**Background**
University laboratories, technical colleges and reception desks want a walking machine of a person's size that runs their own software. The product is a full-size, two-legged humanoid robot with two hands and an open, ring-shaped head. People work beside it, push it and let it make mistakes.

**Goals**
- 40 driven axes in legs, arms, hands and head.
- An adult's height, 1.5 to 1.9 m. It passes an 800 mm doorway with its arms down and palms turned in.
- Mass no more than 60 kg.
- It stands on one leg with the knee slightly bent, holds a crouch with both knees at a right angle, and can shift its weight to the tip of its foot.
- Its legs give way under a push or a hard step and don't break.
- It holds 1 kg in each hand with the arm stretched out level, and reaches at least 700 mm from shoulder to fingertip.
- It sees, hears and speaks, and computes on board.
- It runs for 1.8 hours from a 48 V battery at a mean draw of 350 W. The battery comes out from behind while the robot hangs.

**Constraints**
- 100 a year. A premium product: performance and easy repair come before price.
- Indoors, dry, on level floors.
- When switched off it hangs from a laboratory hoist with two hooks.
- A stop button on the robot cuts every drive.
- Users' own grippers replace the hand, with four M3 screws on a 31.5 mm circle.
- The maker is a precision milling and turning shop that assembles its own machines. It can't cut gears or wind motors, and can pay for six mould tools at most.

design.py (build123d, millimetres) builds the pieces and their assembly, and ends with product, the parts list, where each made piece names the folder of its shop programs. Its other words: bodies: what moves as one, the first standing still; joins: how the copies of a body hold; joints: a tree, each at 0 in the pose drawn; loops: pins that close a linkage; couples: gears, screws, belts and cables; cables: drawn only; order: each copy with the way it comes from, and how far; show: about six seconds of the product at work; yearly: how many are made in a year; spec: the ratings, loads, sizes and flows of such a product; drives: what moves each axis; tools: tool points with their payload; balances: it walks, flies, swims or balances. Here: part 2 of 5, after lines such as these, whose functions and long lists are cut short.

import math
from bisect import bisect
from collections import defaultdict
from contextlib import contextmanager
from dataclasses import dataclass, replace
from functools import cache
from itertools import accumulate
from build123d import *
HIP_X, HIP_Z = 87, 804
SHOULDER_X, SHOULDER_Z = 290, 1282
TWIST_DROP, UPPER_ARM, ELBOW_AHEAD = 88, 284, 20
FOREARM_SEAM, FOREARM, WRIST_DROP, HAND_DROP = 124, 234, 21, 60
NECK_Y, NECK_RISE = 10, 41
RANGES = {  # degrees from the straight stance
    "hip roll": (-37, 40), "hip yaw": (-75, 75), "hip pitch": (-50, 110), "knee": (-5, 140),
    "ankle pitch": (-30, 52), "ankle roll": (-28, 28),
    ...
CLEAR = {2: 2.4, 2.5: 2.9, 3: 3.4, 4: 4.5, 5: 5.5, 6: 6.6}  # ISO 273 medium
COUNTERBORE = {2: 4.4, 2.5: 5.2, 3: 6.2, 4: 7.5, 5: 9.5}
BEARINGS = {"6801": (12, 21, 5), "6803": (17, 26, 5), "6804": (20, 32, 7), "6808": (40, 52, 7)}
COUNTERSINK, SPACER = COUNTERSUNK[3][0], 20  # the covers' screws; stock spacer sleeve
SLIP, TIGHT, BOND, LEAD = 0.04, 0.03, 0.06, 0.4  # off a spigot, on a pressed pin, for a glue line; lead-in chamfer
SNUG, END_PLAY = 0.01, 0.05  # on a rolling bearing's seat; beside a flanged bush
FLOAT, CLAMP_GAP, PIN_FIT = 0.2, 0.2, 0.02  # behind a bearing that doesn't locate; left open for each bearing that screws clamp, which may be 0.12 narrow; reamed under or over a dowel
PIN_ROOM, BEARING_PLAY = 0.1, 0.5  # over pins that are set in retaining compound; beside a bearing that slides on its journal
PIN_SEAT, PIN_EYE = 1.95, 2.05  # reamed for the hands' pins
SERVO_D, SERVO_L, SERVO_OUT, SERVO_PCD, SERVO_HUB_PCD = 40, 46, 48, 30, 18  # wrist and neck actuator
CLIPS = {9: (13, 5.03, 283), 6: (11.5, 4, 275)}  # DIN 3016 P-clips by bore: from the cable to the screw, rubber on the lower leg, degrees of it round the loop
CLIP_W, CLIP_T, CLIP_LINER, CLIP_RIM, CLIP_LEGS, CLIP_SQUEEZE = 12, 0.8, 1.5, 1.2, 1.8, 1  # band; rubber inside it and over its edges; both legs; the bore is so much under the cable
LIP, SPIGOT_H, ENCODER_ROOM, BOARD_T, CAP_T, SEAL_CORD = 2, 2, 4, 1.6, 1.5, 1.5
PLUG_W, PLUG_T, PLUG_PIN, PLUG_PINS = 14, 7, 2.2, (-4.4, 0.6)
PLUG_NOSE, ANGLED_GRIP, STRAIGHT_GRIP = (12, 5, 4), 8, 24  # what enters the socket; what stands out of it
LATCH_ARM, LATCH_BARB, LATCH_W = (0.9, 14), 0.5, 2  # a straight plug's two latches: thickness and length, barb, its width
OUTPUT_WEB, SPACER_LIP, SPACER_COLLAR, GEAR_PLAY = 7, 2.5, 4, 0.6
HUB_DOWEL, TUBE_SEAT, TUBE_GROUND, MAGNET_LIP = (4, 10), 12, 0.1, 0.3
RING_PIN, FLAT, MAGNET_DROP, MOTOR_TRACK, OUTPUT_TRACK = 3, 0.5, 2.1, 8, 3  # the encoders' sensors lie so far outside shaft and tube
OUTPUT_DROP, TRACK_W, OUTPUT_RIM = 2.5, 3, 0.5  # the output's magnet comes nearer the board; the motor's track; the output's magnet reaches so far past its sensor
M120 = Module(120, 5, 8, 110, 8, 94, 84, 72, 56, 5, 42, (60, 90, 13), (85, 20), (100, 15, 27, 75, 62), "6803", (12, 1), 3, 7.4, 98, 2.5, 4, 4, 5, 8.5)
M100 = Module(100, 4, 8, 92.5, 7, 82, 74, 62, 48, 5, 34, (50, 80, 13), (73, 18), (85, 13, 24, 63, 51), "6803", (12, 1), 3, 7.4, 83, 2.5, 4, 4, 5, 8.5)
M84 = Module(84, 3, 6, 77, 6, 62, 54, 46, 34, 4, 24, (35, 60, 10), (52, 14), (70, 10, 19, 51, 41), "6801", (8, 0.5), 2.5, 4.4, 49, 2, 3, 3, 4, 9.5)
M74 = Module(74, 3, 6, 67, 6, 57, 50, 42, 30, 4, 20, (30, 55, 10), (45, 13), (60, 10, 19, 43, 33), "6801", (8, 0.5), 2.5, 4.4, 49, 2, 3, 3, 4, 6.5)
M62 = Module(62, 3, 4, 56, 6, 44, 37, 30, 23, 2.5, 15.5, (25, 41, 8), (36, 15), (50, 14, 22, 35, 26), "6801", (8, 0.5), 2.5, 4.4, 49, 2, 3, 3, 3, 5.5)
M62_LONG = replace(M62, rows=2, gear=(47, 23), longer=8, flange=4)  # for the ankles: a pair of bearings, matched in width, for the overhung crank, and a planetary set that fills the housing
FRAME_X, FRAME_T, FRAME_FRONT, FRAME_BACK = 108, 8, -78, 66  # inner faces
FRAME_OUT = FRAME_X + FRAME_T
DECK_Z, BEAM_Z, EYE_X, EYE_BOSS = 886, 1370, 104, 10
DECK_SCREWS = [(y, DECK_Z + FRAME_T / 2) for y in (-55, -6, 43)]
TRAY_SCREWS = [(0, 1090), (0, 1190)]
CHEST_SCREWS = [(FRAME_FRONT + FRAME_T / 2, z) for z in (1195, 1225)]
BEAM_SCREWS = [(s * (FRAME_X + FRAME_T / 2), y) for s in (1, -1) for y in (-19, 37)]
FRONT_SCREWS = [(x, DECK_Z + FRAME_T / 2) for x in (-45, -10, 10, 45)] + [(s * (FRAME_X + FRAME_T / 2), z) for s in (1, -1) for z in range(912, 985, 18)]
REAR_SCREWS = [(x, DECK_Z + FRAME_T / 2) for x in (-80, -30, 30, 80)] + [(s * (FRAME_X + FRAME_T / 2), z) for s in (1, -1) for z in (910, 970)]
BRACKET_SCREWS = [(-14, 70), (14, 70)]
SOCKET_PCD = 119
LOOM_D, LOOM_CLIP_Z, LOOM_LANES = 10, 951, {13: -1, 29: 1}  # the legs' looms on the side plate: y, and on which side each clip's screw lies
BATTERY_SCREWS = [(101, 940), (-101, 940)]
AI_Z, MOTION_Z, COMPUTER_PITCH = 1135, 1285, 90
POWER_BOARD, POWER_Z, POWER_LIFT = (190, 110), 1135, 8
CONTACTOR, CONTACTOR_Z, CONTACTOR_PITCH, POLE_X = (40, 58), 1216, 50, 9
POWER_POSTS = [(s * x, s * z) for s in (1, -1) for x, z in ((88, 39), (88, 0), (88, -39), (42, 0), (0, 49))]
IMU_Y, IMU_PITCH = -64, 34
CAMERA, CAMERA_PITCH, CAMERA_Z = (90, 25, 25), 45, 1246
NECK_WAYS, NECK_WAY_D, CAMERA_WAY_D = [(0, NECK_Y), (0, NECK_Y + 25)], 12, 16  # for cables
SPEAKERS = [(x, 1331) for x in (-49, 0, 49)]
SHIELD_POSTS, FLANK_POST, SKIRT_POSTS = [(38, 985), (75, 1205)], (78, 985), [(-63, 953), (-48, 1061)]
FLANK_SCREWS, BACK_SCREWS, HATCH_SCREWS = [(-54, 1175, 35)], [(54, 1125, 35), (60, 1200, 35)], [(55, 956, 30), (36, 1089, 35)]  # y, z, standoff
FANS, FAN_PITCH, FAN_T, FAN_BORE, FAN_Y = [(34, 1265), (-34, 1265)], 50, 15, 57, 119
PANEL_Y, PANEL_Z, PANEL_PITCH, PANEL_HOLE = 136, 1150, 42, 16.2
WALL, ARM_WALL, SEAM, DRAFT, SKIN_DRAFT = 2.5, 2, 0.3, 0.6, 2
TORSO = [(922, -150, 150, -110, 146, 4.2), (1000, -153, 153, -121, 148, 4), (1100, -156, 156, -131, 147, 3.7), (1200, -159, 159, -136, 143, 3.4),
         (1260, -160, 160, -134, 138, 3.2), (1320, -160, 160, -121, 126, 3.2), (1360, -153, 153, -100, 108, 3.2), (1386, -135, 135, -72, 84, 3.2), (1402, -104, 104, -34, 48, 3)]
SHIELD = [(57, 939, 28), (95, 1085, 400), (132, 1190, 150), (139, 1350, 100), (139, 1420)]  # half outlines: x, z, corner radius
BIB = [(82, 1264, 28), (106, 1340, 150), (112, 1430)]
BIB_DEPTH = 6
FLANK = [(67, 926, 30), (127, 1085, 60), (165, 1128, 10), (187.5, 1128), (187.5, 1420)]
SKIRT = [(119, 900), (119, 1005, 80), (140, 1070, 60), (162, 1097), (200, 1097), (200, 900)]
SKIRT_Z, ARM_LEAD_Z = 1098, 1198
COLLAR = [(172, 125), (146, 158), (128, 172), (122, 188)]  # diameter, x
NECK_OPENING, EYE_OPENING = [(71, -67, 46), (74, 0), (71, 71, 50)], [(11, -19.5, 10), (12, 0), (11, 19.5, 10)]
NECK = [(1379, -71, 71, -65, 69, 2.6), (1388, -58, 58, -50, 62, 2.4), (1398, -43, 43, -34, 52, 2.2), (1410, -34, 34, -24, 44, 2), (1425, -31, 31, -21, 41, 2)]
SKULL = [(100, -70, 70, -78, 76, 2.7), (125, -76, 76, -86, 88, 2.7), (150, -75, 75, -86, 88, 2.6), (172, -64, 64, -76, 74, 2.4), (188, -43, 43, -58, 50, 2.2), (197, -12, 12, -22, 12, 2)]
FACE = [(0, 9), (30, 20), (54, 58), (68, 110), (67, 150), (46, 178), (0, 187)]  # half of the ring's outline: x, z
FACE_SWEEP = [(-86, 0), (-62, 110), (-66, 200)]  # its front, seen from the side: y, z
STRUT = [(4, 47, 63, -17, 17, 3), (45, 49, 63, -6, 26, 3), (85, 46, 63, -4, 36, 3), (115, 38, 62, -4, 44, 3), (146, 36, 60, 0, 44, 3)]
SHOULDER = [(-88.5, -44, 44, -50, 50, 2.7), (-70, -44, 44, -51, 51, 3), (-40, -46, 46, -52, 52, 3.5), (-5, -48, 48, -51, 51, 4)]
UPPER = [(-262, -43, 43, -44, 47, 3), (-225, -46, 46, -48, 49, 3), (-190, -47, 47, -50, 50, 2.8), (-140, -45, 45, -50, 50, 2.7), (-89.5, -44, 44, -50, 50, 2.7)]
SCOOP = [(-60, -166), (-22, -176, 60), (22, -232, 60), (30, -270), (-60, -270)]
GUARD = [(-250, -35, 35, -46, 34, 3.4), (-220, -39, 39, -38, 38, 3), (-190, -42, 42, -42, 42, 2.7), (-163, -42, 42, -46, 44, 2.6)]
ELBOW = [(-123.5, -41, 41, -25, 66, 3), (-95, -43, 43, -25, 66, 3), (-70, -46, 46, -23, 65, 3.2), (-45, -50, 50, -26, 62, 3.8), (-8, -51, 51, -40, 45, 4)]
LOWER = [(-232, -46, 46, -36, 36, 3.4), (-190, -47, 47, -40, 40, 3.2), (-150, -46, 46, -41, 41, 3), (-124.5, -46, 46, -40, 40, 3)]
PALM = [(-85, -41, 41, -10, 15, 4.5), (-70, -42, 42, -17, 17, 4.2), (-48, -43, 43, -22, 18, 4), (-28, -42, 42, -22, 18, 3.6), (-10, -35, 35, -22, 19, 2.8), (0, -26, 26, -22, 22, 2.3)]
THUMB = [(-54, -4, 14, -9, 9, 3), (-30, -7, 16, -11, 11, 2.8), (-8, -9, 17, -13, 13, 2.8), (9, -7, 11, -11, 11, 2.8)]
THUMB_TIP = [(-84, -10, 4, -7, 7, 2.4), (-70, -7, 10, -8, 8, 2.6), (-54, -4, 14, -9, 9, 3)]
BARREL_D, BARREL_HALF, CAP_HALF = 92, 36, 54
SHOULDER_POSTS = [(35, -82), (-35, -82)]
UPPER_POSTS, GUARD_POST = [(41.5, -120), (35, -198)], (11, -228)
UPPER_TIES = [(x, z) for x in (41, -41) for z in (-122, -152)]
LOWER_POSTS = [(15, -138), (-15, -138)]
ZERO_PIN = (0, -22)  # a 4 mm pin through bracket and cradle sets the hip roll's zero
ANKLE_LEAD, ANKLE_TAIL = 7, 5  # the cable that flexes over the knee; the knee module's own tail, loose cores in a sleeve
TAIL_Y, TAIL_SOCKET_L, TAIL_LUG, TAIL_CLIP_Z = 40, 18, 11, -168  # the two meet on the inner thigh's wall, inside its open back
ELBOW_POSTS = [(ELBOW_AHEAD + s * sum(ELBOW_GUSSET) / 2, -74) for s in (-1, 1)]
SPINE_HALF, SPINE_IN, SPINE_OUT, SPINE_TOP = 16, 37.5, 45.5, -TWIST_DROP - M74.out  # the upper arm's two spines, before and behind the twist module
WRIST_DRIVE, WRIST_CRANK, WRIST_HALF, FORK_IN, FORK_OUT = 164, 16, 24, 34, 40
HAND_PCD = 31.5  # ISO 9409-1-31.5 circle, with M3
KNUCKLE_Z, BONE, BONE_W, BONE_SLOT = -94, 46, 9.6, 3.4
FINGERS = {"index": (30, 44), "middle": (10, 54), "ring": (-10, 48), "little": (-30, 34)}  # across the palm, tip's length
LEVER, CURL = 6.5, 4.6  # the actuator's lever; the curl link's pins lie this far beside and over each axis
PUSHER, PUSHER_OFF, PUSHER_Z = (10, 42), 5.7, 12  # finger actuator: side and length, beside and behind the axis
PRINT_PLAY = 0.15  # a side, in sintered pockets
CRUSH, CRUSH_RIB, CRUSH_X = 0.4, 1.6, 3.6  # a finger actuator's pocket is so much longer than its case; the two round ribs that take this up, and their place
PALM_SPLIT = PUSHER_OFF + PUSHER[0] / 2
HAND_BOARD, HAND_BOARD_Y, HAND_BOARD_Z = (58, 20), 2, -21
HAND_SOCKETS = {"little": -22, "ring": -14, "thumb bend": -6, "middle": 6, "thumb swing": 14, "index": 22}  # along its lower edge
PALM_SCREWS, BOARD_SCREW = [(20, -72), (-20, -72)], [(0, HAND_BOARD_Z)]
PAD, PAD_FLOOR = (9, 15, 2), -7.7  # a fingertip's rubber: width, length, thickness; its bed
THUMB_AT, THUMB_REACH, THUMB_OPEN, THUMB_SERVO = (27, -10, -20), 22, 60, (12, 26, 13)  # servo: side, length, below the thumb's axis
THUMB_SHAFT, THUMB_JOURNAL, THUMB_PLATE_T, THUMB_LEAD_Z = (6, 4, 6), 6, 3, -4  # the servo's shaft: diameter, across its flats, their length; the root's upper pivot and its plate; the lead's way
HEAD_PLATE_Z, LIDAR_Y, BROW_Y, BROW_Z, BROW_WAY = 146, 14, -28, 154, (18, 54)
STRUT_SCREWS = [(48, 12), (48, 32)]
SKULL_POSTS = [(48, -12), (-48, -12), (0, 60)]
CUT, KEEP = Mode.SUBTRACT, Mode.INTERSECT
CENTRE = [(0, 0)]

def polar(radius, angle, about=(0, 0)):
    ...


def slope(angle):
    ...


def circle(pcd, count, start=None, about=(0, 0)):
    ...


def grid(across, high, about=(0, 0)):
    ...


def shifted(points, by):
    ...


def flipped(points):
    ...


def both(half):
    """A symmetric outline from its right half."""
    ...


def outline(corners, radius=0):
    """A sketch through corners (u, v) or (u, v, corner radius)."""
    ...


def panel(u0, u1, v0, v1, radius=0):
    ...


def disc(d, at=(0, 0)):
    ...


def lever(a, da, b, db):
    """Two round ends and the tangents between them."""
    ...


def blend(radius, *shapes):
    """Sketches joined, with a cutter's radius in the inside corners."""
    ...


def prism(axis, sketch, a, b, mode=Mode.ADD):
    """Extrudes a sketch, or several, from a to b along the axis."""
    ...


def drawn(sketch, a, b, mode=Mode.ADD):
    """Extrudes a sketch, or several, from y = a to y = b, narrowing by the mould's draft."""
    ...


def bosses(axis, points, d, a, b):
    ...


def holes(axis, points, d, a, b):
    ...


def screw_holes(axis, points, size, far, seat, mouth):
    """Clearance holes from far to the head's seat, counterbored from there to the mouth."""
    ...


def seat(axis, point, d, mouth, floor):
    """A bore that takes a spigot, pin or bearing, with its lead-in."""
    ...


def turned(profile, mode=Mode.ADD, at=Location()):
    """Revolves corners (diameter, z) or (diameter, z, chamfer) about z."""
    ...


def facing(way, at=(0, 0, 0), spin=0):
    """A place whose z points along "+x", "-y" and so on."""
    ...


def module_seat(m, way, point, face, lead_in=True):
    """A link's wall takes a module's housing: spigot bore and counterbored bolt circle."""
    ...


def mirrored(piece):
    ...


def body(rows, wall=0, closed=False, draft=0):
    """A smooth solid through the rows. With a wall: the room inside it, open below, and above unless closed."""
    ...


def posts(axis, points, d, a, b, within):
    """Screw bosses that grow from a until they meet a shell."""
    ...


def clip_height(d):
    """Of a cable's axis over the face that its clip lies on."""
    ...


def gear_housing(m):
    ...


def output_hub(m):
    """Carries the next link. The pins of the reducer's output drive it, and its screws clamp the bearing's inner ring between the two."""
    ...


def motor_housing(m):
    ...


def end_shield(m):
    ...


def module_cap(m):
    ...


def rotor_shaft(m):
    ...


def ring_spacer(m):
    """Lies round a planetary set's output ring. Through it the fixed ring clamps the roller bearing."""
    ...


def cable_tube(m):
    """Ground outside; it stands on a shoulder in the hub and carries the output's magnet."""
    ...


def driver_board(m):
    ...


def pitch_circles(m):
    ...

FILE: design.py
def make_fixed_ring(m):
    """Pins in its rim take the torque, or the housings' dowels through its flange."""
    bore, outside, rear = pitch_circles(m)[1], m.motor[0] - m.slip, m.z_gear - SPIGOT_H
    with BuildPart() as ring:
        if m.flange:
            turned([(bore, m.z_step), (outside, m.z_step, 0.2), (outside, rear + m.flange), (m.d, rear + m.flange, LEAD), (m.d, rear, LEAD),
                    (m.motor[0], rear, LEAD), (m.motor[0], m.z_gear + FLOAT), (bore, m.z_gear + FLOAT)])
            holes("z", m.tie_points, CLEAR[m.tie_screw], rear, m.z_step)
            holes("z", m.dowels, m.tie_screw + PIN_ROOM, rear, m.z_step)
        else:
            turned([(bore, m.z_step), (outside, m.z_step, LEAD), (outside, m.z_gear), (bore, m.z_gear)])
            bosses("z", m.ring_pins, RING_PIN, m.z_web, m.z_gear)
    return ring.part


def reducer_input_d(m, wave):
    return m.gear[0] - 3 if wave else pitch_circles(m)[0]


def make_reducer_output(m, wave=False):
    """The output ring gear with the planets, whose rear steps stand out of it into the fixed ring; or the flexspline's cup."""
    room, land, outside = reducer_input_d(m, wave) + GEAR_PLAY, m.roller[0] + 4.5, m.gear[0] - GEAR_PLAY
    front, floor, rear = m.z_roller - max(1, m.spacer_lip + 0.5), m.z_roller - OUTPUT_WEB, m.z_gear + 0.5
    rim = [(outside, rear)] if wave else [(outside, m.z_step + 0.5), *((pitch_circles(m)[1] - GEAR_PLAY, z) for z in (m.z_step + 0.5, rear))]
    with BuildPart() as output:
        turned([(m.tube[0] + 1, m.z_roller), (land, m.z_roller), (land, front), (outside, front), *rim, (room, rear), (room, floor), (m.tube[0] + 1, floor)])
        holes("z", m.carriers, m.carrier_screw, floor, m.z_roller)
        bosses("z", m.drive_pins, m.drive_pin, m.z_roller, m.z_roller + 6)
    return output.part


def make_reducer_input(m, wave=False):
    """The sun wheel, or the wave generator."""
    journal = BEARINGS[m.bearing][0]
    flat = journal / 2 - FLAT + SNUG
    with BuildPart() as sun:
        turned([(0, m.z_gear + 0.5), (reducer_input_d(m, wave), m.z_gear + 0.5), (reducer_input_d(m, wave), m.z_sun, 0.8), (0, m.z_sun)])
        prism("z", disc(journal - TIGHT) & panel(-flat, flat, -journal, journal), m.z_gear, m.z_sun, CUT)
    return sun.part


def make_hub_seal(m):
    with BuildPart() as seal:
        Torus((m.hub - 2 + SEAL_CORD) / 2, SEAL_CORD / 2)
    return seal.part


def make_motor_magnet(m):
    """Its carrier reaches over the output's magnet. The sensor lies under the track's inner edge, where the field turns in the board's plane."""
    journal = BEARINGS[m.bearing][0]
    bore, outside, face = journal + 2 * MOTOR_TRACK, journal + 2 * (MOTOR_TRACK + TRACK_W), -m.web - MAGNET_DROP
    with BuildPart() as ring:
        turned([(journal + BOND, 0), (journal + 2.5, 0), (journal + 2.5, face + 1.7), (outside, face + 1.7), (outside, face), (bore, face), (bore, face + 1.2), (journal + BOND, face + 1.2)])
    return ring.part


def make_output_magnet(m):
    """Its lip stops on the tube's end."""
    way, outside = m.tube[0] - 2 * m.tube[1], m.tube[0] + 2 * (OUTPUT_TRACK + OUTPUT_RIM)
    face, lip = -m.web - OUTPUT_DROP, MAGNET_LIP - m.web - MAGNET_DROP
    with BuildPart() as ring:
        turned([(way, face), (outside, face), (outside, face + 1.2), (m.tube_d + PIN_FIT, face + 1.2), (m.tube_d + PIN_FIT, lip), (way, lip)])
    return ring.part


def keyed(wide, thick, about=(0, 0)):
    """A connector's section, with two corners off."""
    return outline(shifted(both([(wide / 2, -thick / 2), (wide / 2, thick / 2 - 1.5), (wide / 2 - 1.5, thick / 2)]), about))


def plug_room(axis, about, mouth):
    """A socket's keyed hollow, with a window in each end wall for a latch's barb."""
    wide, thick, deep = PLUG_NOSE
    prism(axis, keyed(wide, thick, about), mouth - deep, mouth, CUT)
    prism(axis, panel(-PLUG_W / 2, PLUG_W / 2, about[1] - LATCH_W - 0.2, about[1] + 0.2), mouth - deep, mouth - deep / 2 + 0.1, CUT)


def make_bus_socket(m):
    """Power and CAN, on the driver. The largest module's lies on its side."""
    axis, about, foot, mouth = ("y", (0, PLUG_T / 2), -PLUG_T / 2, m.d / 2 - m.plug_y + 0.5) if m.plug_y > 20 else ("z", (0, 0), 0, m.room + CAP_T)
    with BuildPart() as socket:
        prism(axis, keyed(PLUG_W, PLUG_T, about), foot, mouth)
        plug_room(axis, about, mouth)
    return socket.part


def make_angled_plug():
    """A lead enters its hood at each end, and the two share its contacts."""
    wide, thick, deep = PLUG_NOSE
    with BuildPart() as plug:
        prism("z", keyed(wide, thick), -deep, 0)
        prism("x", outline(both([(4.5, 0), (4.5, 2), (4, 3), (4, 5), (4.5, 6), (4.5, ANGLED_GRIP, 1.5)])), -PLUG_W / 2, PLUG_W / 2)
    return plug.part


def make_straight_plug():
    """Latches in its socket; squeezing the hood's two narrow sides frees it."""
    (wide, thick, deep), (arm, long) = PLUG_NOSE, LATCH_ARM
    side, barb = wide / 2, wide / 2 + LATCH_BARB
    with BuildPart() as plug:
        prism("z", keyed(wide, thick), -deep, 0)
        prism("z", panel(-PLUG_W / 2, PLUG_W / 2, -5.2, 5.2, 5), 0, STRAIGHT_GRIP)
        prism("y", [disc(2, (s * (PLUG_W / 2 + 0.3), STRAIGHT_GRIP - z)) for s in (1, -1) for z in (3, 6)], -6, 6, CUT)  # finger grooves
        prism("y", [outline([(s * side, -deep), (s * barb, -deep / 2 - 0.5), (s * barb, -deep / 2), (s * side, -deep / 2)]) for s in (1, -1)], -LATCH_W, 0)
        prism("y", [panel(s * (side - arm), s * (side - arm - LATCH_BARB - 0.2), -deep, long - deep) for s in (1, -1)], -6, 6, CUT)
    return plug.part


def make_onward_connector():
    """The socket that is moulded onto the knee module's tail, which enters at z = 0. Its back and its tapped lug lie on the thigh's wall."""
    back = -clip_height(ANKLE_LEAD)
    with BuildPart() as socket:
        prism("z", panel(-PLUG_W / 2, PLUG_W / 2, back, -back, 1), 0, TAIL_SOCKET_L)
        prism("y", lever((-TAIL_LUG, 0), 8, (-3, 6), 8), back, -back)
        holes("y", [(-TAIL_LUG, 0)], 3, back, -back)
        plug_room("z", (0, 0), TAIL_SOCKET_L)
    return socket.part


def make_gear_housing_120():
    return gear_housing(M120)


def make_output_hub_120():
    return output_hub(M120)


def make_motor_housing_120():
    return motor_housing(M120)


def make_end_shield_120():
    return end_shield(M120)


def make_module_cap_120():
    return module_cap(M120)


def make_rotor_shaft_120():
    return rotor_shaft(M120)


def make_ring_spacer_120():
    return ring_spacer(M120)


def make_cable_tube_120():
    return cable_tube(M120)


def make_gear_housing_100():
    return gear_housing(M100)


def make_output_hub_100():
    return output_hub(M100)


def make_motor_housing_100():
    return motor_housing(M100)


def make_end_shield_100():
    return end_shield(M100)


def make_module_cap_100():
    return module_cap(M100)


def make_rotor_shaft_100():
    return rotor_shaft(M100)


def make_ring_spacer_100():
    return ring_spacer(M100)


def make_cable_tube_100():
    return cable_tube(M100)


def make_gear_housing_84():
    return gear_housing(M84)


def make_output_hub_84():
    return output_hub(M84)


def make_motor_housing_84():
    return motor_housing(M84)


def make_end_shield_84():
    return end_shield(M84)


def make_module_cap_84():
    return module_cap(M84)


def make_rotor_shaft_84():
    return rotor_shaft(M84)


def make_cable_tube_84():
    return cable_tube(M84)


def make_gear_housing_74():
    return gear_housing(M74)


def make_output_hub_74():
    return output_hub(M74)


def make_motor_housing_74():
    return motor_housing(M74)


def make_end_shield_74():
    return end_shield(M74)


def make_module_cap_74():
    return module_cap(M74)


def make_rotor_shaft_74():
    return rotor_shaft(M74)


def make_cable_tube_74():
    return cable_tube(M74)


def make_gear_housing_62():
    return gear_housing(M62)


def make_output_hub_62():
    return output_hub(M62)


def make_motor_housing_62():
    return motor_housing(M62)


def make_end_shield_62():
    return end_shield(M62)


def make_module_cap_62():
    return module_cap(M62)


def make_rotor_shaft_62():
    return rotor_shaft(M62)


def make_cable_tube_62():
    return cable_tube(M62)


def make_gear_housing_62_long():
    return gear_housing(M62_LONG)


def make_output_hub_62_long():
    return output_hub(M62_LONG)


def make_ring_spacer_62():
    return ring_spacer(M62_LONG)


def make_cable_tube_62_long():
    return cable_tube(M62_LONG)


def make_driver_board_98():
    return driver_board(M120)


def make_driver_board_83():
    return driver_board(M100)


def make_driver_board_49():
    return driver_board(M62)


# ================================================================ torso covers
# Moulded along y from the parting at y = 0. Each is a solid form less the mould's core.
@cache
def torso_trunk(wall):
    """The trunk with its drafted roof, or the room inside a wall."""
    ridge = TORSO[-1][0] - SEAM - wall
    with BuildPart() as trunk:
        add(body(TORSO, wall, closed=True, draft=SKIN_DRAFT))
        prism("x", outline(both([(200, 900), (200, ridge - 200 * slope(SKIN_DRAFT)), (0, ridge)])), -200, 200, KEEP)
    return trunk.part


@cache
def torso_body(wall):
    """The trunk with its two shoulder collars."""
    with BuildPart() as torso:
        add(torso_trunk(wall))
        with BuildSketch(Plane.XY.offset(SHOULDER_Z)):
            with BuildLine():
                flare = Spline(*[(x, d / 2 - 1.3 * wall) for d, x in COLLAR])
                Polyline(flare @ 1, (COLLAR[-1][1], 0), (COLLAR[0][1], 0), flare @ 0)
            make_face()
        collar = revolve(axis=Axis((0, 0, SHOULDER_Z), (1, 0, 0)))
        mirror(collar, Plane.YZ)
    return torso.part


def roof_openings():
    """Where the core comes through the roof: round the neck and the lifting eyes."""
    prism("z", [outline(both(NECK_OPENING))] + [outline(shifted(both(EYE_OPENING), (x, 0))) for x in (EYE_X, -EYE_X)], BEAM_Z - 5, BEAM_Z + 36)


def arm_lead_way():
    """The core leaves a notch in the side seam under each collar, for the arm's cable."""
    prism("x", outline(both([(4, ARM_LEAD_Z - 3, 2), (4, ARM_LEAD_Z + 3, 2), (0, ARM_LEAD_Z + 4)]) + [(0, ARM_LEAD_Z - 4)]), -170, 170)


def cover_bosses(points, d, hole, deep, foot, s):
    """The core's hollows and pins for screw bosses that stand along the pull."""
    drawn([disc(d + 60 * slope(DRAFT), p) for p in points], foot + s * 30, foot, CUT)
    bosses("y", points, hole, foot, foot + s * deep)


def cover_pads(screws, sides):
    """The core's hollows for the flats that lie on the standoffs."""
    for y, z, long in screws:
        pull, x = math.copysign(1, y), FRAME_OUT + long - 27 * slope(DRAFT)
        drawn([panel(s * x, s * (x + 10), z - 5, z + 5) for s in sides], y + 30 * pull, y - 4 * pull, CUT)


def moulding(form, core, screws=(), sides=()):
    with BuildPart() as cover:
        add(form)
        add(core, mode=CUT)
        for at in countersinks(screws, sides):
            turned([(0, -8), (CLEAR[3], -8), (CLEAR[3], (CLEAR[3] - COUNTERSINK) / 2), (COUNTERSINK + 4, 2), (0, 2)], CUT, at)
    return cover.part


def countersinks(screws, sides):
    return [facing("+x" if s > 0 else "-x", (s * (FRAME_OUT + long + WALL), y, z), 45) for y, z, long in screws for s in sides]


def bib(grown):
    """The sunk field round the grilles, with sloping sides."""
    with BuildPart(mode=Mode.PRIVATE) as field:
        rims = [outline(both([(x + g, z - g * (z < 1300), *r) for x, z, *r in BIB])) for g in (grown + 14, grown - 16)]
        loft([rim.face().moved(Plane.XZ.offset(y).location) for rim, y in zip(rims, (160, 26 - grown))])
        add(torso_trunk(BIB_DEPTH + grown), mode=CUT)
    return field.part


def post_foot(z):
    """Where a front cover's boss meets its spacer."""
    return FRAME_FRONT - (FRAME_T + SPACER if z < SKIRT_Z else 2 * SPACER)


@cache
def shield_shapes():
    lens, hood = [(-31, CAMERA_Z), (31, CAMERA_Z)], FRAME_FRONT - SPACER - CAMERA[1] - 0.5
    cells = [p for at in SPEAKERS for p in [at] + circle(17, 6, 0, at) + circle(29.5, 6, 30, at) + circle(34, 6, 0, at)]
    field = [(8.5 * (k + row % 2 / 2), SPEAKERS[0][1] + 7.4 * row) for row in range(-4, 2) for k in range(-9, 10 - row % 2)]
    pores = [p for p in field if min(math.dist(p, at) for at in SPEAKERS) > 23]
    with BuildPart() as form:
        add(torso_trunk(0))
        add(bib(0), mode=CUT)
        drawn(outline(both(SHIELD)), -SEAM, -140, KEEP)
        drawn(lever(lens[0], 22, lens[1], 22), hood, -136)
        drawn(lever(lens[0], 17, lens[1], 17), -140, hood + 2, CUT)
        drawn([outline(circle(5.6, 6, 0, p)) for p in cells] + [disc(2.5, p) for p in pores], -135, -85, CUT)
    with BuildPart() as core:
        add(torso_trunk(WALL))
        add(bib(WALL), mode=CUT)
        roof_openings()
        drawn(lever(lens[0], 21, lens[1], 21), -140, hood, CUT)
        for x, z in SHIELD_POSTS:
            cover_bosses([(x, z), (-x, z)], 7.5, 4, 10, post_foot(z), -1)
    return form.part, core.part


def make_chest_shield():
    return moulding(*shield_shapes())


@cache
def flank_shapes():
    edge = SHIELD[:3] + shifted(SHIELD[3:], (2, 0))  # beside the shield, with the draft of both allowed for
    with BuildPart() as form:
        add(torso_body(0))
        drawn(outline([(-0.9, FLANK[0][1]), *FLANK, (-0.9, FLANK[-1][1])]), -SEAM, -140, KEEP)
        drawn(outline(both(edge)), -140, 0, CUT)
    with BuildPart() as core:
        add(torso_body(WALL))
        cover_bosses([FLANK_POST], 7.5, 4, 8, post_foot(FLANK_POST[1]), -1)
        cover_pads(FLANK_SCREWS, [1])
        arm_lead_way()
    return form.part, core.part


@cache
def make_left_flank():
    return moulding(*flank_shapes(), FLANK_SCREWS, [1])


def make_right_flank():
    return mirrored(make_left_flank())


def fan_screws():
    return [(x + s * FAN_PITCH / 2, z + s * FAN_PITCH / 2) for x, z in FANS for s in (1, -1)]


@cache
def back_shapes():
    """With two sunk panels: the exhaust fans lie flat behind one, the other takes stop button, power button and charge socket."""
    (x, z), slots = FANS[0], [(7.5 * k, math.sqrt((FAN_BORE / 2) ** 2 - (7.5 * abs(k) + 2.5) ** 2)) for k in range(-3, 4)]
    fields = [(63, PANEL_Z, 23, PANEL_Y), (x + 33, z, 33, FAN_Y + WALL)]
    with BuildPart() as form:
        add(torso_body(0))
        drawn(panel(-FLANK[-1][0], FLANK[-1][0], SKIRT_Z + SEAM, FLANK[-1][1]), SEAM, 160, KEEP)
        drawn(panel(-12, 12, SKIRT_Z + 4, SKIRT_Z + 12), 145, 147.4)  # a flat for the sprue
        for wide, z, high, y in fields:
            drawn(panel(-wide, wide, z - high, z + high, 8), 160, y, CUT)
        holes("y", [(k * PANEL_PITCH, PANEL_Z) for k in (-1, 0, 1)], PANEL_HOLE, 120, 160)
        drawn([panel(x - half, x + half, z + up - 2.5, z + up + 2.5) for x, z in FANS for up, half in slots], FAN_Y + WALL, FAN_Y, CUT)
    with BuildPart() as core:
        add(torso_body(WALL))
        roof_openings()
        for wide, z, high, y in fields:
            drawn(panel(-wide - WALL, wide + WALL, z - high - WALL, z + high + WALL, 8 + WALL), 160, y - WALL, CUT)
        bosses("y", fan_screws(), CLEAR[4], FAN_Y, FAN_Y + WALL)
        arm_lead_way()
        cover_pads(BACK_SCREWS, [1, -1])
    return form.part, core.part


def make_back_cover():
    return moulding(*back_shapes(), BACK_SCREWS, [1, -1])


@cache
def battery_cover_shapes():
    with BuildPart() as form:
        add(torso_trunk(0))
        drawn(panel(-170, 170, TORSO[0][0] + SEAM, SKIRT_Z - SEAM), SEAM, 160, KEEP)
    with BuildPart() as core:
        add(torso_trunk(WALL))
        cover_pads(HATCH_SCREWS, [1, -1])
    return form.part, core.part


def make_battery_cover():
    return moulding(*battery_cover_shapes(), HATCH_SCREWS, [1, -1])


@cache
def make_left_skirt():
    with BuildPart() as skirt:
        add(torso_trunk(0))
        prism("y", outline(SKIRT), -200, -SEAM, KEEP)
        add(torso_trunk(WALL), mode=CUT)
        posts("x", SKIRT_POSTS, 10, FRAME_OUT, 200, body(TORSO, WALL / 2, draft=SKIN_DRAFT))
        screw_holes("x", SKIRT_POSTS, 3, FRAME_OUT, FRAME_OUT + 4, 200)
    return skirt.part


def make_right_skirt():
    return mirrored(make_left_skirt())


def collar_screws():
    return [(46, NECK_Y), (-46, NECK_Y)]


def make_neck_collar():
    floor = BEAM_Z + FRAME_T
    with BuildPart() as collar:
        add(body(NECK))
        add(body(NECK, ARM_WALL), mode=CUT)
        posts("z", collar_screws(), 10, floor + 2, floor + 40, body(NECK, ARM_WALL / 2))
        bosses("z", collar_screws(), 10, floor, floor + 2)
        screw_holes("z", collar_screws(), 3, floor, floor + 4, floor + 40)
    return collar.part


# ================================================================ head
def face_oval(inset):
    middle, wide = (FACE[0][1] + FACE[-1][1]) / 2, max(x for x, _ in FACE)
    with BuildSketch(mode=Mode.PRIVATE) as oval:
        with BuildLine():
            Spline(*[(x * (1 - inset / wide), middle + (z - middle) * (1 - inset / (middle - FACE[0][1]))) for x, z in both(FACE)], periodic=True)
        make_face()
    return oval.sketch


def face_band(front, back):
    """A slab that follows the ring's sweep, seen from the side."""
    with BuildSketch(mode=Mode.PRIVATE) as band:
        with BuildLine():
            a, b = ThreePointArc(*shifted(FACE_SWEEP, (front, 0))), ThreePointArc(*shifted(FACE_SWEEP, (back, 0)))
            Line(a @ 0, b @ 0)
            Line(a @ 1, b @ 1)
        make_face()
    return band.sketch


def make_skull():
    with BuildPart() as ring:
        prism("y", face_oval(0), -120, 0)
        prism("y", face_oval(9), -120, 0, CUT)
        prism("x", face_band(0, 20), -100, 100, KEEP)
    with BuildPart() as brow:
        prism("y", face_oval(4), BROW_Y - CAMERA[1] - 3.5, BROW_Y - CAMERA[1] - 1)
        prism("y", outline(both([(80, 0), (80, 112), (40, 134, 60)])), -120, 0, CUT)
        prism("y", lever((-31, BROW_Z), 13, (31, BROW_Z), 13), -120, 0, CUT)
    with BuildPart() as skull:
        add(body(SKULL))
        add(body(SKULL, WALL, closed=True), mode=CUT)
        prism("x", face_band(-60, 6), -100, 100, CUT)
        add(ring.part)
        add(brow.part)
        posts("z", SKULL_POSTS, 8, HEAD_PLATE_Z + 3, 200, body(SKULL, WALL / 2, closed=True))
        holes("z", SKULL_POSTS, 2.3, HEAD_PLATE_Z + 3, HEAD_PLATE_Z + 12)
    return skull.part


def make_face_bezel():
    with BuildPart() as bezel:
        prism("y", face_oval(0.8), -120, 0)
        prism("y", face_oval(4.5), -120, 0, CUT)
        prism("x", face_band(-2.5, -0.1), -100, 100, KEEP)
    return bezel.part

def head_strut():
    add(body(STRUT))
    turned([(0, 31), (44, 31, 1), (44, 65, 4), (0, 65)], at=facing("+x"))
    holes("z", STRUT_SCREWS, 2.3, HEAD_PLATE_Z - 12, HEAD_PLATE_Z)


def make_idle_strut():
    _, outside, width = BEARINGS["6803"]
    with BuildPart() as strut:
        head_strut()
        holes("x", CENTRE, outside + 2 * PRINT_PLAY, 31, 31 + width)
        holes("x", CENTRE, outside - 3, 31, 58)
    return strut.part


def make_driven_strut():
    with BuildPart() as strut:
        head_strut()
        bosses("x", CENTRE, 34, SERVO_OUT / 2, 31)
        screw_holes("x", circle(SERVO_HUB_PCD, 4), 3, SERVO_OUT / 2, SERVO_OUT / 2 + 7, 70)
    return mirrored(strut.part)


# ================================================================ arm covers
def joint_caps(axis, d, flat, wall, dish=0):
    """The two round caps over a barrel, as one drum with crowned ends, flat or dished inside a rim."""
    half, r, rim = CAP_HALF - wall, d / 2 - wall, flat / 2 - 3
    with BuildSketch(mode=Mode.PRIVATE) as section:
        with BuildLine():
            Line((0, dish - half), (0, half - dish))
            Line((r, -BARREL_HALF - 4), (r, BARREL_HALF + 4))
            for s in (1, -1):
                TangentArc((r, s * (BARREL_HALF + 4)), (flat / 2, s * half), tangent=(0, s))
                Line((flat / 2, s * half), (rim if dish else 0, s * half))
                if dish:
                    TangentArc((0, s * (half - dish)), (rim, s * half), tangent=(1, 0))
        make_face()
    turn = Rot(0, -90, 0) if axis == "y" else Rot(0, 0, 90) * Rot(0, -90, 0)
    revolve(section.face().moved(turn), Axis.Y if axis == "y" else Axis.X)


@cache
def shoulder_body(wall):
    with BuildPart() as shoulder:
        add(body(SHOULDER, wall))
        joint_caps("y", 100, 80, wall, dish=2)
    return shoulder.part


def shoulder_cover(s):
    add(shoulder_body(0))
    add(shoulder_body(ARM_WALL), mode=CUT)
    prism("x", outline([(s * SEAM, -100), (s * SEAM, -52), (s * (BARREL_HALF + 1.5), -52, 10), (s * (BARREL_HALF + 1.5), 60), (s * 60, 60), (s * 60, -100)]), -60, 60, KEEP)
    posts("y", SHOULDER_POSTS, 9, s * 4, s * 60, body(SHOULDER, ARM_WALL / 2))


def make_shoulder_front_cover():
    with BuildPart() as cover:
        shoulder_cover(-1)
        holes("y", SHOULDER_POSTS, 2.3, -4, -15)
    return cover.part


def make_shoulder_rear_cover():
    with BuildPart() as cover:
        shoulder_cover(1)
        screw_holes("y", SHOULDER_POSTS, 3, 4, 8, 60)
    return cover.part


def upper_arm_cover(s):
    add(body(UPPER))
    add(body(UPPER, ARM_WALL), mode=CUT)
    prism("x", [outline(SCOOP), disc(104, (-ELBOW_AHEAD, -UPPER_ARM))], -60, 60, CUT)
    prism("x", panel(s * SEAM, s * 60, -280, -80), -60, 60, KEEP)  # the seam down each side
    posts("y", UPPER_TIES, 7, 0, s * 60, body(UPPER, ARM_WALL / 2))


def make_upper_arm_front_cover():
    with BuildPart() as cover:
        upper_arm_cover(-1)
        holes("y", UPPER_TIES, 1.8, 0, -11)
    return cover.part


def make_upper_arm_rear_cover():
    with BuildPart() as cover:
        upper_arm_cover(1)
        screw_holes("y", UPPER_TIES, 2, 0, 5, 60)
        for s in (1, -1):
            posts("x", UPPER_POSTS, 9, s * SPINE_HALF, s * 60, body(UPPER, ARM_WALL / 2))
            screw_holes("x", UPPER_POSTS, 3, s * SPINE_HALF, s * (SPINE_HALF + 3), s * 60)
    return cover.part


def make_elbow_guard():
    crest = BARREL_D / 2 + 1 - UPPER_ARM
    with BuildPart() as guard:
        add(body(GUARD))
        add(body(GUARD, ARM_WALL), mode=CUT)
        prism("x", [outline([(20, -150), (60, -150), (60, -260), (-ELBOW_AHEAD, -260), (-ELBOW_AHEAD, crest + 0.5), (20, crest + 0.5)]), disc(BARREL_D + 2, (-ELBOW_AHEAD, -UPPER_ARM))], -60, 60, CUT)
        for s in (1, -1):
            posts("x", [GUARD_POST], 10, s * SPINE_HALF, s * 60, body(GUARD, ARM_WALL / 2))
            screw_holes("x", [GUARD_POST], 3, s * SPINE_HALF, s * (SPINE_HALF + 3), s * 60)
    return guard.part


@cache
def elbow_body(wall):
    with BuildPart() as elbow:
        add(body(ELBOW, wall))
        turned([(0, -10), (100 + 2 * wall, -10), (100 + 2 * wall, 60), (0, 60)], CUT, Pos(0, -73, -76) * Rot(-9, 0, 0))  # the scoop under the barrel
        joint_caps("x", 96, 70, wall, dish=0.8)
    return elbow.part


def elbow_cover():
    add(elbow_body(0))
    add(elbow_body(ARM_WALL), mode=CUT)
    prism("y", outline([(SEAM, -130), (SEAM, -22), (BARREL_HALF + 1.5, -22), (BARREL_HALF + 1.5, 60), (60, 60), (60, -130)]), -70, 80, KEEP)
    holes("x", CENTRE, 99, 0, BARREL_HALF + 1.5)
    for (y, z), to_wall in zip(ELBOW_POSTS, (-12, 12)):
        add(prism("x", lever((y, z), 8.5, (y + to_wall, z), 8.5), 4, 60, Mode.PRIVATE) & body(ELBOW, ARM_WALL / 2))


def make_elbow_screw_cover():
    with BuildPart() as cover:
        elbow_cover()
        screw_holes("x", ELBOW_POSTS, 3, 4, 8, 60)
    return cover.part


def make_elbow_boss_cover():
    with BuildPart() as cover:
        elbow_cover()
        holes("x", ELBOW_POSTS, 2.3, 4, 13)
        holes("x", ELBOW_POSTS, COUNTERBORE[3], 13, 60)
    return mirrored(cover.part)


def make_forearm_cover():
    """A sleeve over the wrist's fork. The longer of its two oblong bulges lies over the link."""
    tops = {1: 16 - FOREARM, -1: -WRIST_DRIVE - 6}
    with BuildPart() as bulges:
        for s, top in tops.items():
            prism("x", lever((0, -FOREARM), 56, (0, top), 50), s * FORK_IN, s * 52)
        fillet([e for e in bulges.edges() if abs(e.center().X) > 51], 6)
        for out in ("+x", "-x"):  # a dished face over the wrist's axis
            turned([(0, 50.5), (26, 50.5), (38, 52), (0, 52)], CUT, facing(out, (0, 0, -FOREARM)))
    with BuildPart() as cover:
        add(body(LOWER))
        prism("x", outline(both([(20, -FOREARM), (46, -FOREARM + 28), (46, -100)])), -60, 60, KEEP)
        add(bulges.part)
        add(body(LOWER, ARM_WALL), mode=CUT)
        prism("y", outline(both([(FORK_IN + 1, -300), (FORK_IN + 1, 36 - FOREARM, 14), (0, 43 - FOREARM, 60)])), -60, 60, CUT)
        for s, top in tops.items():
            prism("x", lever((0, -FOREARM), 51, (0, top), 45), s * (FORK_IN - 1), s * 48, CUT)
            posts("x", LOWER_POSTS, 9, s * FORK_OUT, s * 60, body(LOWER, ARM_WALL / 2))
            screw_holes("x", LOWER_POSTS, 3, s * FORK_OUT, s * (FORK_OUT + 2), s * 60)
    return cover.part


# ================================================================ hands
def square(side, u=0, v=0, play=PRINT_PLAY):
    half = side / 2 + play
    return panel(u - half, u + half, v - half, v + half)


@cache
def make_left_palm():
    x, y, z = THUMB_AT
    side, length, below = THUMB_SERVO
    across, bend, swing = [at for at, _ in FINGERS.values()], HAND_SOCKETS["thumb bend"], HAND_SOCKETS["thumb swing"]
    wide, high = (size / 2 + PRINT_PLAY for size in HAND_BOARD)
    lead, nose = z + THUMB_LEAD_Z, KNUCKLE_Z + PUSHER_Z
    with BuildPart() as palm:
        add(body(PALM))
        prism("x", outline([(-8, -80), (-8, KNUCKLE_Z - 4, 5), (7, KNUCKLE_Z - 4, 5), (7, -80)]), -39, 39)  # knuckles
        prism("x", panel(PALM_SPLIT, 40, -100, -10), -50, 50, CUT)
        prism("y", [panel(at - 5, at + 5, -110, KNUCKLE_Z + 9.5) for at in across], -30, 30, CUT)
        prism("z", [square(PUSHER[0], at, PUSHER_OFF + PRINT_PLAY) for at in across], nose - CRUSH, nose + PUSHER[1], CUT)
        bosses("y", [(at + s * CRUSH_X, nose - CRUSH_RIB / 2) for at in across for s in (1, -1)], CRUSH_RIB, PALM_SPLIT - PUSHER[0], PALM_SPLIT - 1)  # the grip's thrust goes into the other end
        prism("z", [panel(at - 2, at + 2, PUSHER_OFF - 2, 20) for at in across], KNUCKLE_Z, -30, CUT)  # for rod and lead
        prism("y", outline(both([(33, -37), (33, -31), (wide, -29), (wide, HAND_BOARD_Z + high)])), HAND_BOARD_Y, 20, CUT)  # for the board and its leads
        prism("z", panel(-7.5, 5, -5, 8, 1), HAND_BOARD_Z + high - 1, 0, CUT)  # the arm's cable comes in here
        prism("y", outline([(bend - 1.5, -37), (bend - 1.5, lead + 1.5, 6), (x, lead + 1.5), (x, lead - 1.5), (bend + 1.5, lead - 1.5, 3), (bend + 1.5, -37)]), -5, 3, CUT)  # the ways of the thumb's two leads
        prism("z", panel(swing - 1.5, x, y - 1.5, 3), -37, -34.5, CUT)
        prism("z", outline([(x - 11, 0, 6), (60, 0), (60, -40), (x - 11, -40)]), z - below, 1, CUT)  # the thumb's root swings here
        prism("z", square(side, x, y + PRINT_PLAY), z - below - length, z - below, CUT)
        screw_holes("y", [(x, z - below - length / 2)], 2, y - side / 2, y - side / 2 - 2, -40)
        holes("x", [(0, KNUCKLE_Z), (-CURL, KNUCKLE_Z + CURL)], PIN_SEAT, -50, 50)
        holes("z", circle(HAND_PCD, 4), 4, -8, 0)
        holes("y", PALM_SCREWS, 1.8, PALM_SPLIT - 5.5, PALM_SPLIT)
        holes("y", BOARD_SCREW, 1.8, HAND_BOARD_Y - 6.5, HAND_BOARD_Y)
        prism("y", lever((-8, -6), 2.5, (-8, -27), 2.5), -40, -19.5, CUT)  # the crease between the palm's two pads
        with BuildPart(mode=CUT):  # grip ribs
            prism("y", [panel(-30, 12, h, h + 1.2) for h in range(-76, -45, 6)], -40, -5)
            add(body(PALM, 0.7), mode=CUT)
    return palm.part


def make_right_palm():
    return mirrored(make_left_palm())


def make_hand_back():
    with BuildPart() as back:
        add(body(PALM))
        prism("x", panel(PALM_SPLIT, 40, -100, -10 - SEAM), -37, 37, KEEP)
        bosses("y", BOARD_SCREW, 5, HAND_BOARD_Y + BOARD_T, PALM_SPLIT)  # clamps the board
        holes("y", PALM_SCREWS + BOARD_SCREW, 2.4, 0, 30)
        holes("y", PALM_SCREWS + BOARD_SCREW, 4.8, PALM_SPLIT + 2, 30)
    return back.part


def make_hand_board():
    wide, high = HAND_BOARD
    with BuildPart() as board:
        prism("z", panel(-wide / 2, wide / 2, -high / 2, high / 2), 0, BOARD_T)
        holes("z", CENTRE, 2.4, 0, BOARD_T)
    return board.part


def pad(play=0, more=0):
    wide, long, thick = PAD
    with BuildPart(mode=Mode.PRIVATE) as oval:
        prism("z", lever(((wide - long) / 2, 0), wide + 2 * play, ((long - wide) / 2, 0), wide + 2 * play), 0, thick + more)
    return oval.part


def make_finger_pad():
    return pad()


def pad_place(name):
    if name in FINGERS:
        return facing("-y", (0, PAD_FLOOR, 14 - FINGERS[name][1]), 90)
    return Pos(-6.8, 0, -74) * Rot(0, -78, 0)


def pad_bed(name):
    add(pad(PRINT_PLAY, 2).moved(pad_place(name)), mode=CUT)


def finger_lever():
    return polar(LEVER, RANGES["index"][1] / 2)


def make_finger_bone():
    with BuildPart() as bone:
        prism("x", outline([(-3.1, 2.2, 2), (5, 8.6, 2.4), (8.8, 4.4, 2.4), (5.5, -2, 4), (6.5, -24, 10), (3.1, -36, 6), (3.1, -BONE - 3.1, 3), (-3.1, -BONE - 3.1, 3),
                            (-4.5, -24, 30), (-3.1, -8, 10)]), -BONE_W / 2, BONE_W / 2)
        with BuildPart(mode=CUT):  # the slot for rod and link leaves a bridge at the back
            prism("x", panel(-10, 10, -60, 12), -BONE_SLOT / 2, BONE_SLOT / 2)
            prism("x", panel(3, 10, -22, -11), -5, 5, CUT)
        holes("x", [(0, 0), (0, -BONE)], PIN_EYE, -5, 5)
        holes("x", [finger_lever()], 2, -5, 5)
    return bone.part


def make_curl_link():
    length = math.hypot(2 * CURL, BONE)
    with BuildPart() as link:
        prism("z", lever((0, 0), 4.4, (0, length), 4.4), -1.5, 1.5)
        holes("z", [(0, 0), (0, length)], PIN_EYE, -1.5, 1.5)
    return link.part


def fingertip(name):
    length = FINGERS[name][1]
    with BuildPart() as tip:
        add(body([(-length, -3, 3, -6, -2, 2), (3 - length, -6, 6, -8, 2, 2.3), (10 - length, -8, 8, -9, 5, 2.6), (-12, -8, 8, -8, 8, 3), (0, -8, 8, -6, 9, 4), (8, -7.5, 7.5, -1, 9, 4)]))
        prism("y", panel(-5, 5, -7, 10), -20, 20, CUT)
        holes("x", [(0, 0), (CURL, CURL)], PIN_SEAT, -10, 10)
        pad_bed(name)
    return tip.part


def make_index_tip():
    return fingertip("index")


def make_middle_tip():
    return fingertip("middle")


def make_ring_tip():
    return fingertip("ring")


def make_little_tip():
    return fingertip("little")


def thumb_lever():
    return polar(LEVER, THUMB_OPEN - RANGES["thumb bend"][1] / 2, (THUMB_REACH, 0))


def make_thumb_root():
    """Stands on the servo's shaft, whose flats turn it, and runs in the thumb plate's bush at its top."""
    (d, flats, long), foot, top = THUMB_SHAFT, 1 - THUMB_SERVO[2], -THUMB_AT[2] - 1 - SEAM
    with BuildPart() as root:
        prism("z", blend(4.3, disc(18), panel(0, 40, -BONE_W / 2, BONE_W / 2)), foot, top)
        prism("y", lever((-9, 0), 18, (THUMB_REACH, 0), 18), -10, 10, KEEP)
        bosses("z", CENTRE, 18, foot, top)
        bosses("z", CENTRE, THUMB_JOURNAL - SLIP, top, top + 1 + THUMB_PLATE_T)
        prism("z", panel(THUMB_REACH - 6, 40, -BONE_SLOT / 2, BONE_SLOT / 2), -20, 20, CUT)
        prism("z", panel(-d / 2 - 0.1, d / 2 + 0.1, -(flats + BOND) / 2, (flats + BOND) / 2, 1.1), foot, foot + long + 0.5, CUT)
        prism("y", panel(-10, 1, THUMB_LEAD_Z - BONE_SLOT / 2, THUMB_LEAD_Z + BONE_SLOT / 2), -10, 10, CUT)  # the lead bends on the swing's axis
        holes("x", [(0, THUMB_LEAD_Z)], 3.2, 0, THUMB_REACH)
        holes("y", [(THUMB_REACH, 0)], PIN_EYE, -6, 6)
        holes("y", [thumb_lever()], 2, -6, 6)
    return root.part


def make_thumb_plate():
    """Clamped between palm and hand bracket; its lug holds the thumb's upper bush. Turned over, it serves the right hand."""
    half, pivot = THUMB_PLATE_T / 2, THUMB_AT[:2]
    with BuildPart() as plate:
        prism("z", blend(6.5, disc(48), lever((0, 0), 22, pivot, 14)), -half, half)
        holes("z", CENTRE, 20, -half, half)
        holes("z", circle(HAND_PCD, 4), CLEAR[3], -half, half)
        for s in (1, -1):
            seat("z", pivot, THUMB_JOURNAL + 2, s * half, 0)
    return plate.part


def make_thumb():
    with BuildPart() as thumb:
        add(body(THUMB))
        prism("y", outline([(-20, -10.5), (20, -10.5), (20, 12), (-20, 12)]), -5, 5, CUT)
        prism("z", square(PUSHER[0], PUSHER_OFF), -PUSHER_Z - PUSHER[1], -PUSHER_Z, CUT)
        prism("z", panel(PUSHER_OFF - 4, PUSHER_OFF + 4, -2, 2), -PUSHER_Z, 0, CUT)
        prism("z", panel(-1.5, 1, -1.2, 1.2), THUMB[0][0], 0, CUT)  # for the lead
        holes("y", CENTRE, PIN_SEAT, -20, 20)
        prism("y", lever((6, -3), 3.2, (6, 3), 3.2), -20, 20, CUT)  # the lever's pin goes in here
    return thumb.part


def make_thumb_tip():
    end, x0, x1, *_ = THUMB_TIP[0]
    with BuildPart() as tip:
        add(body([(end - 4, x0 + 4, x1 - 5, -3, 3, 2), *THUMB_TIP]))
        prism("z", panel(-2, 9, -1.5, 1.5), THUMB[0][0] - 7, THUMB[0][0], CUT)
        pad_bed("thumb")
    return tip.part


def make_finger_actuator():
    with BuildPart() as case:
        prism("z", square(PUSHER[0], play=0), PUSHER_Z, PUSHER_Z + PUSHER[1])
        holes("z", CENTRE, 3.05, PUSHER_Z, PUSHER_Z + 18)
    return case.part


def make_finger_actuator_rod():
    with BuildPart() as rod:
        prism("x", panel(-3.4, 3.4, -2.4, 2.6, 1), -1.5, 1.5)
        prism("x", lever((-1.1, 0), PIN_EYE, (1.1, 0), PIN_EYE), -2, 2, CUT)
        bosses("z", CENTRE, 2.96, 2.6, PUSHER_Z + 13)
    return rod.part


def make_thumb_servo():
    side, length, _ = THUMB_SERVO
    with BuildPart() as case:
        prism("z", panel(-side / 2, side / 2, -side / 2, side / 2, 1), -length, 0)
        holes("z", CENTRE, 6.05, -5, 0)
        holes("y", [(0, -length / 2)], 2, -side / 2, -1)
    return case.part


def make_thumb_servo_shaft():
    d, flats, long = THUMB_SHAFT
    with BuildPart() as shaft:
        bosses("z", CENTRE, d, -5, 1)
        prism("z", disc(d) & panel(-d, d, -flats / 2, flats / 2), 1, 1 + long)
    return shaft.part


# ================================================================ pelvis and torso frame
def make_pelvis_rear_plate():
    """Carries both hip roll modules."""
    with BuildPart() as plate:
        prism("y", outline(both([(HIP_X - 64, HIP_Z + 60, 20), (HIP_X - 64, HIP_Z - 64, 62), (HIP_X + 64, HIP_Z - 64, 62), (HIP_X + 64, HIP_Z + 40, 60), (FRAME_OUT + 2, DECK_Z, 20),
                                 (FRAME_OUT + 2, 978, 5), (94, 978, 5), (94, DECK_Z + FRAME_T, 6.5)])), FRAME_BACK, FRAME_BACK + FRAME_T)
        for x in (HIP_X, -HIP_X):
            module_seat(M120, "-y", (x, HIP_Z), FRAME_BACK + FRAME_T)
        holes("y", REAR_SCREWS, CLEAR[4], FRAME_BACK, FRAME_BACK + FRAME_T)
        holes("y", BATTERY_SCREWS, 5, FRAME_BACK, FRAME_BACK + FRAME_T)
    return plate.part


def bracket_screws():
    return [p for x in (HIP_X, -HIP_X) for p in shifted(BRACKET_SCREWS, (x, HIP_Z))]


def make_pelvis_front_plate():
    face = FRAME_FRONT - FRAME_T
    windows = [[(34, 912), (72, 912), (72, 934), (34, 934)], [(4, 900), (27, 900), (27, 934)], [(8, 946), (72, 946), (72, 972), (8, 972)]]
    pockets = [[(8, 868), (58, 868), (36, 884), (8, 884)], [(58, 886), (100, 886), (100, 908), (84, 908)], [(82, 918), (102, 918), (102, 985), (82, 985)]]
    with BuildPart() as plate:
        prism("y", outline(both([(FRAME_OUT - 2, HIP_Z + 59, 6), (FRAME_OUT + 2, 905, 20), (FRAME_OUT + 2, 996, 10)])), face, FRAME_FRONT)
        prism("y", [outline(w, 3.5) for half in windows for w in (half, flipped(half))], face, FRAME_FRONT, CUT)
        prism("y", [outline(w, 3.5) for half in pockets for w in (half, flipped(half))], face, face + 5, CUT)
        screw_holes("y", FRONT_SCREWS + bracket_screws(), 4, FRAME_FRONT, FRAME_FRONT - 4, face)
        holes("y", both([SHIELD_POSTS[0], FLANK_POST]), CLEAR[3], face, FRAME_FRONT)
    return plate.part


def make_hip_bracket():
    _, outside, width = BEARINGS["6804"]
    with BuildPart() as bracket:
        prism("y", outline(both([(23, -28, 14), (23, 80, 3)])), FRAME_FRONT, FRAME_FRONT + FRAME_T)
        prism("y", [panel(x - 5, x + 5, 23, 57, 3.5) for x in (-14, 0, 14)], FRAME_FRONT, FRAME_FRONT + 4, CUT)
        seat("y", (0, 0), outside - SNUG, FRAME_FRONT + FRAME_T, FRAME_FRONT + FRAME_T - width - FLOAT)
        holes("y", CENTRE, outside - 4, FRAME_FRONT, FRAME_FRONT + FRAME_T)
        holes("y", BRACKET_SCREWS, 4, FRAME_FRONT, FRAME_FRONT + FRAME_T)
        holes("y", [ZERO_PIN], 4.1, FRAME_FRONT, FRAME_FRONT + FRAME_T)
    return bracket.part


def edge_threads(points):
    for s in (1, -1):
        holes("x", points, 4, s * (FRAME_X - 11), s * FRAME_X)


def imu_screws():
    return [(s * IMU_PITCH / 2, IMU_Y) for s in (1, -1)]


def make_deck():
    """The battery stands on it."""
    with BuildPart() as deck:
        prism("z", panel(-FRAME_X, FRAME_X, FRAME_FRONT, FRAME_BACK), DECK_Z, DECK_Z + FRAME_T)
        prism("z", [panel(a, b, -50, 50, 10) for a, b in ((-92, -34), (-27, 27), (34, 92))], DECK_Z, DECK_Z + FRAME_T, CUT)
        edge_threads(DECK_SCREWS)
        holes("y", FRONT_SCREWS[:4], 4, FRAME_FRONT, FRAME_FRONT + 11)
        holes("y", REAR_SCREWS[:4], 4, FRAME_BACK - 11, FRAME_BACK)
        holes("z", imu_screws(), 3, DECK_Z, DECK_Z + FRAME_T)
    return deck.part


def make_side_plate():
    """About its own middle plane, so that it serves on both sides."""
    half = FRAME_T / 2
    windows = [[(-63, 901), (51, 901), (51, 945), (-63, 945)], [(-63, 957), (45, 957), (-63, 1067)], [(47, 973), (47, 1081), (-59, 1081)],
               [(-49, 1097), (-7, 1097), (-7, 1214), (-49, 1222)], [(7, 1097), (47, 1097), (47, 1222), (7, 1214)]]
    with BuildPart() as plate:
        prism("x", outline([(FRAME_FRONT, DECK_Z), (FRAME_BACK, DECK_Z), (FRAME_BACK, 1335, 20), (45, BEAM_Z), (-32, BEAM_Z), (FRAME_FRONT, 1325, 20)]), -half, half)
        prism("x", [outline(w, 8) for w in windows], -half, half, CUT)
        holes("x", [(0, SHOULDER_Z)], M100.d + 6, -half, half)
        holes("x", circle(SOCKET_PCD, 6, about=(0, SHOULDER_Z)), 4, -half, half)
        holes("x", [(y + s * CLIPS[LOOM_D - CLIP_SQUEEZE][0], LOOM_CLIP_Z) for y, s in LOOM_LANES.items()], 5, -half, half)
        holes("x", DECK_SCREWS + TRAY_SCREWS + CHEST_SCREWS, CLEAR[4], -half, half)
        holes("x", SKIRT_POSTS + [p[:2] for p in FLANK_SCREWS + BACK_SCREWS + HATCH_SCREWS], 3, -half, half)
        holes("y", [(0, z) for x, z in FRONT_SCREWS if x > FRAME_X], 4, FRAME_FRONT, FRAME_FRONT + 11)
        holes("y", [(0, z) for x, z in REAR_SCREWS if x > FRAME_X], 4, FRAME_BACK - 11, FRAME_BACK)
        holes("z", [(0, y) for x, y in BEAM_SCREWS if x > 0], 4, BEAM_Z - 11, BEAM_Z)
    return plate.part


def make_shoulder_beam():
    """Carries the neck and the lifting eyes."""
    top, eyes = BEAM_Z + FRAME_T, [(EYE_X, 0), (-EYE_X, 0)]
    with BuildPart() as beam:
        prism("z", panel(-FRAME_OUT - 2, FRAME_OUT + 2, -26, 45, 5), BEAM_Z, top)
        bosses("z", eyes, 20, top, top + EYE_BOSS)
        holes("z", eyes, 8, BEAM_Z, top + EYE_BOSS)  # DIN 580 M8
        screw_holes("z", BEAM_SCREWS, 4, BEAM_Z, BEAM_Z + 4, top)
        screw_holes("z", circle(SERVO_PCD, 4, about=(0, NECK_Y)), 3, top, top - 4, BEAM_Z)
        holes("z", NECK_WAYS, NECK_WAY_D, BEAM_Z, top)
        holes("z", collar_screws(), 3, BEAM_Z, top)
        prism("z", [panel(s * 56, s * 86, -14, 33, 8) for s in (1, -1)], BEAM_Z, top, CUT)
    return beam.part


def computer_screws():
    return [p for z in (AI_Z, MOTION_Z) for p in grid(COMPUTER_PITCH, COMPUTER_PITCH, (0, z))]


def contactor_screws(z):
    return [(s * CONTACTOR_PITCH / 2, z) for s in (1, -1)]


def make_computer_tray():
    """Computers in front, power board and contactor behind."""
    half = FRAME_T / 2
    with BuildPart() as tray:
        prism("y", outline(both([(FRAME_X, 1080), (FRAME_X, 1200), (54, 1200, 10), (54, 1340, 8)])), -half, half)
        prism("y", [panel(-36, 36, z - 42, z + 42, 10) for z in (AI_Z, MOTION_Z)] + [panel(s * 52, s * 82, POWER_Z - 45, POWER_Z + 52, 8) for s in (1, -1)], -half, half, CUT)
        prism("y", [panel(s * 94, s * 120, 1100, 1180, 8) for s in (1, -1)], -half, half, CUT)
        holes("y", [(0, CONTACTOR_Z)], CONTACTOR[0] - 4, -half, half)
        holes("y", contactor_screws(CONTACTOR_Z), 4, -half, half)
        screw_holes("y", computer_screws(), 3, -half, 0, half)
        holes("y", shifted(POWER_POSTS, (0, POWER_Z)), 3, -half, half)
        edge_threads(TRAY_SCREWS)
    return tray.part


def camera_screws(z):
    return [(s * CAMERA_PITCH / 2, z) for s in (1, -1)]


def make_chest_plate():
    """Carries camera, speakers and shield."""
    back = FRAME_FRONT + FRAME_T
    with BuildPart() as plate:
        prism("y", outline(both([(FRAME_X, 1186), (FRAME_X, 1234), (68, 1234, 10), (68, 1350, 18)])), FRAME_FRONT, back)
        prism("y", [panel(-56, 56, 1260, 1306, 10), panel(-60, 60, 1196, 1230, 10)], FRAME_FRONT, back, CUT)
        prism("y", panel(-70, 70, 1272, 1360), back - FRAME_T / 2, back, CUT)  # the speakers need half its thickness
        holes("y", SPEAKERS, 22, FRAME_FRONT, back)
        holes("y", [(0, CAMERA_Z)], CAMERA_WAY_D, FRAME_FRONT, back)
        holes("y", both(SHIELD_POSTS[1:]) + camera_screws(CAMERA_Z), CLEAR[3], FRAME_FRONT, back)
        edge_threads(CHEST_SCREWS)
    return plate.part
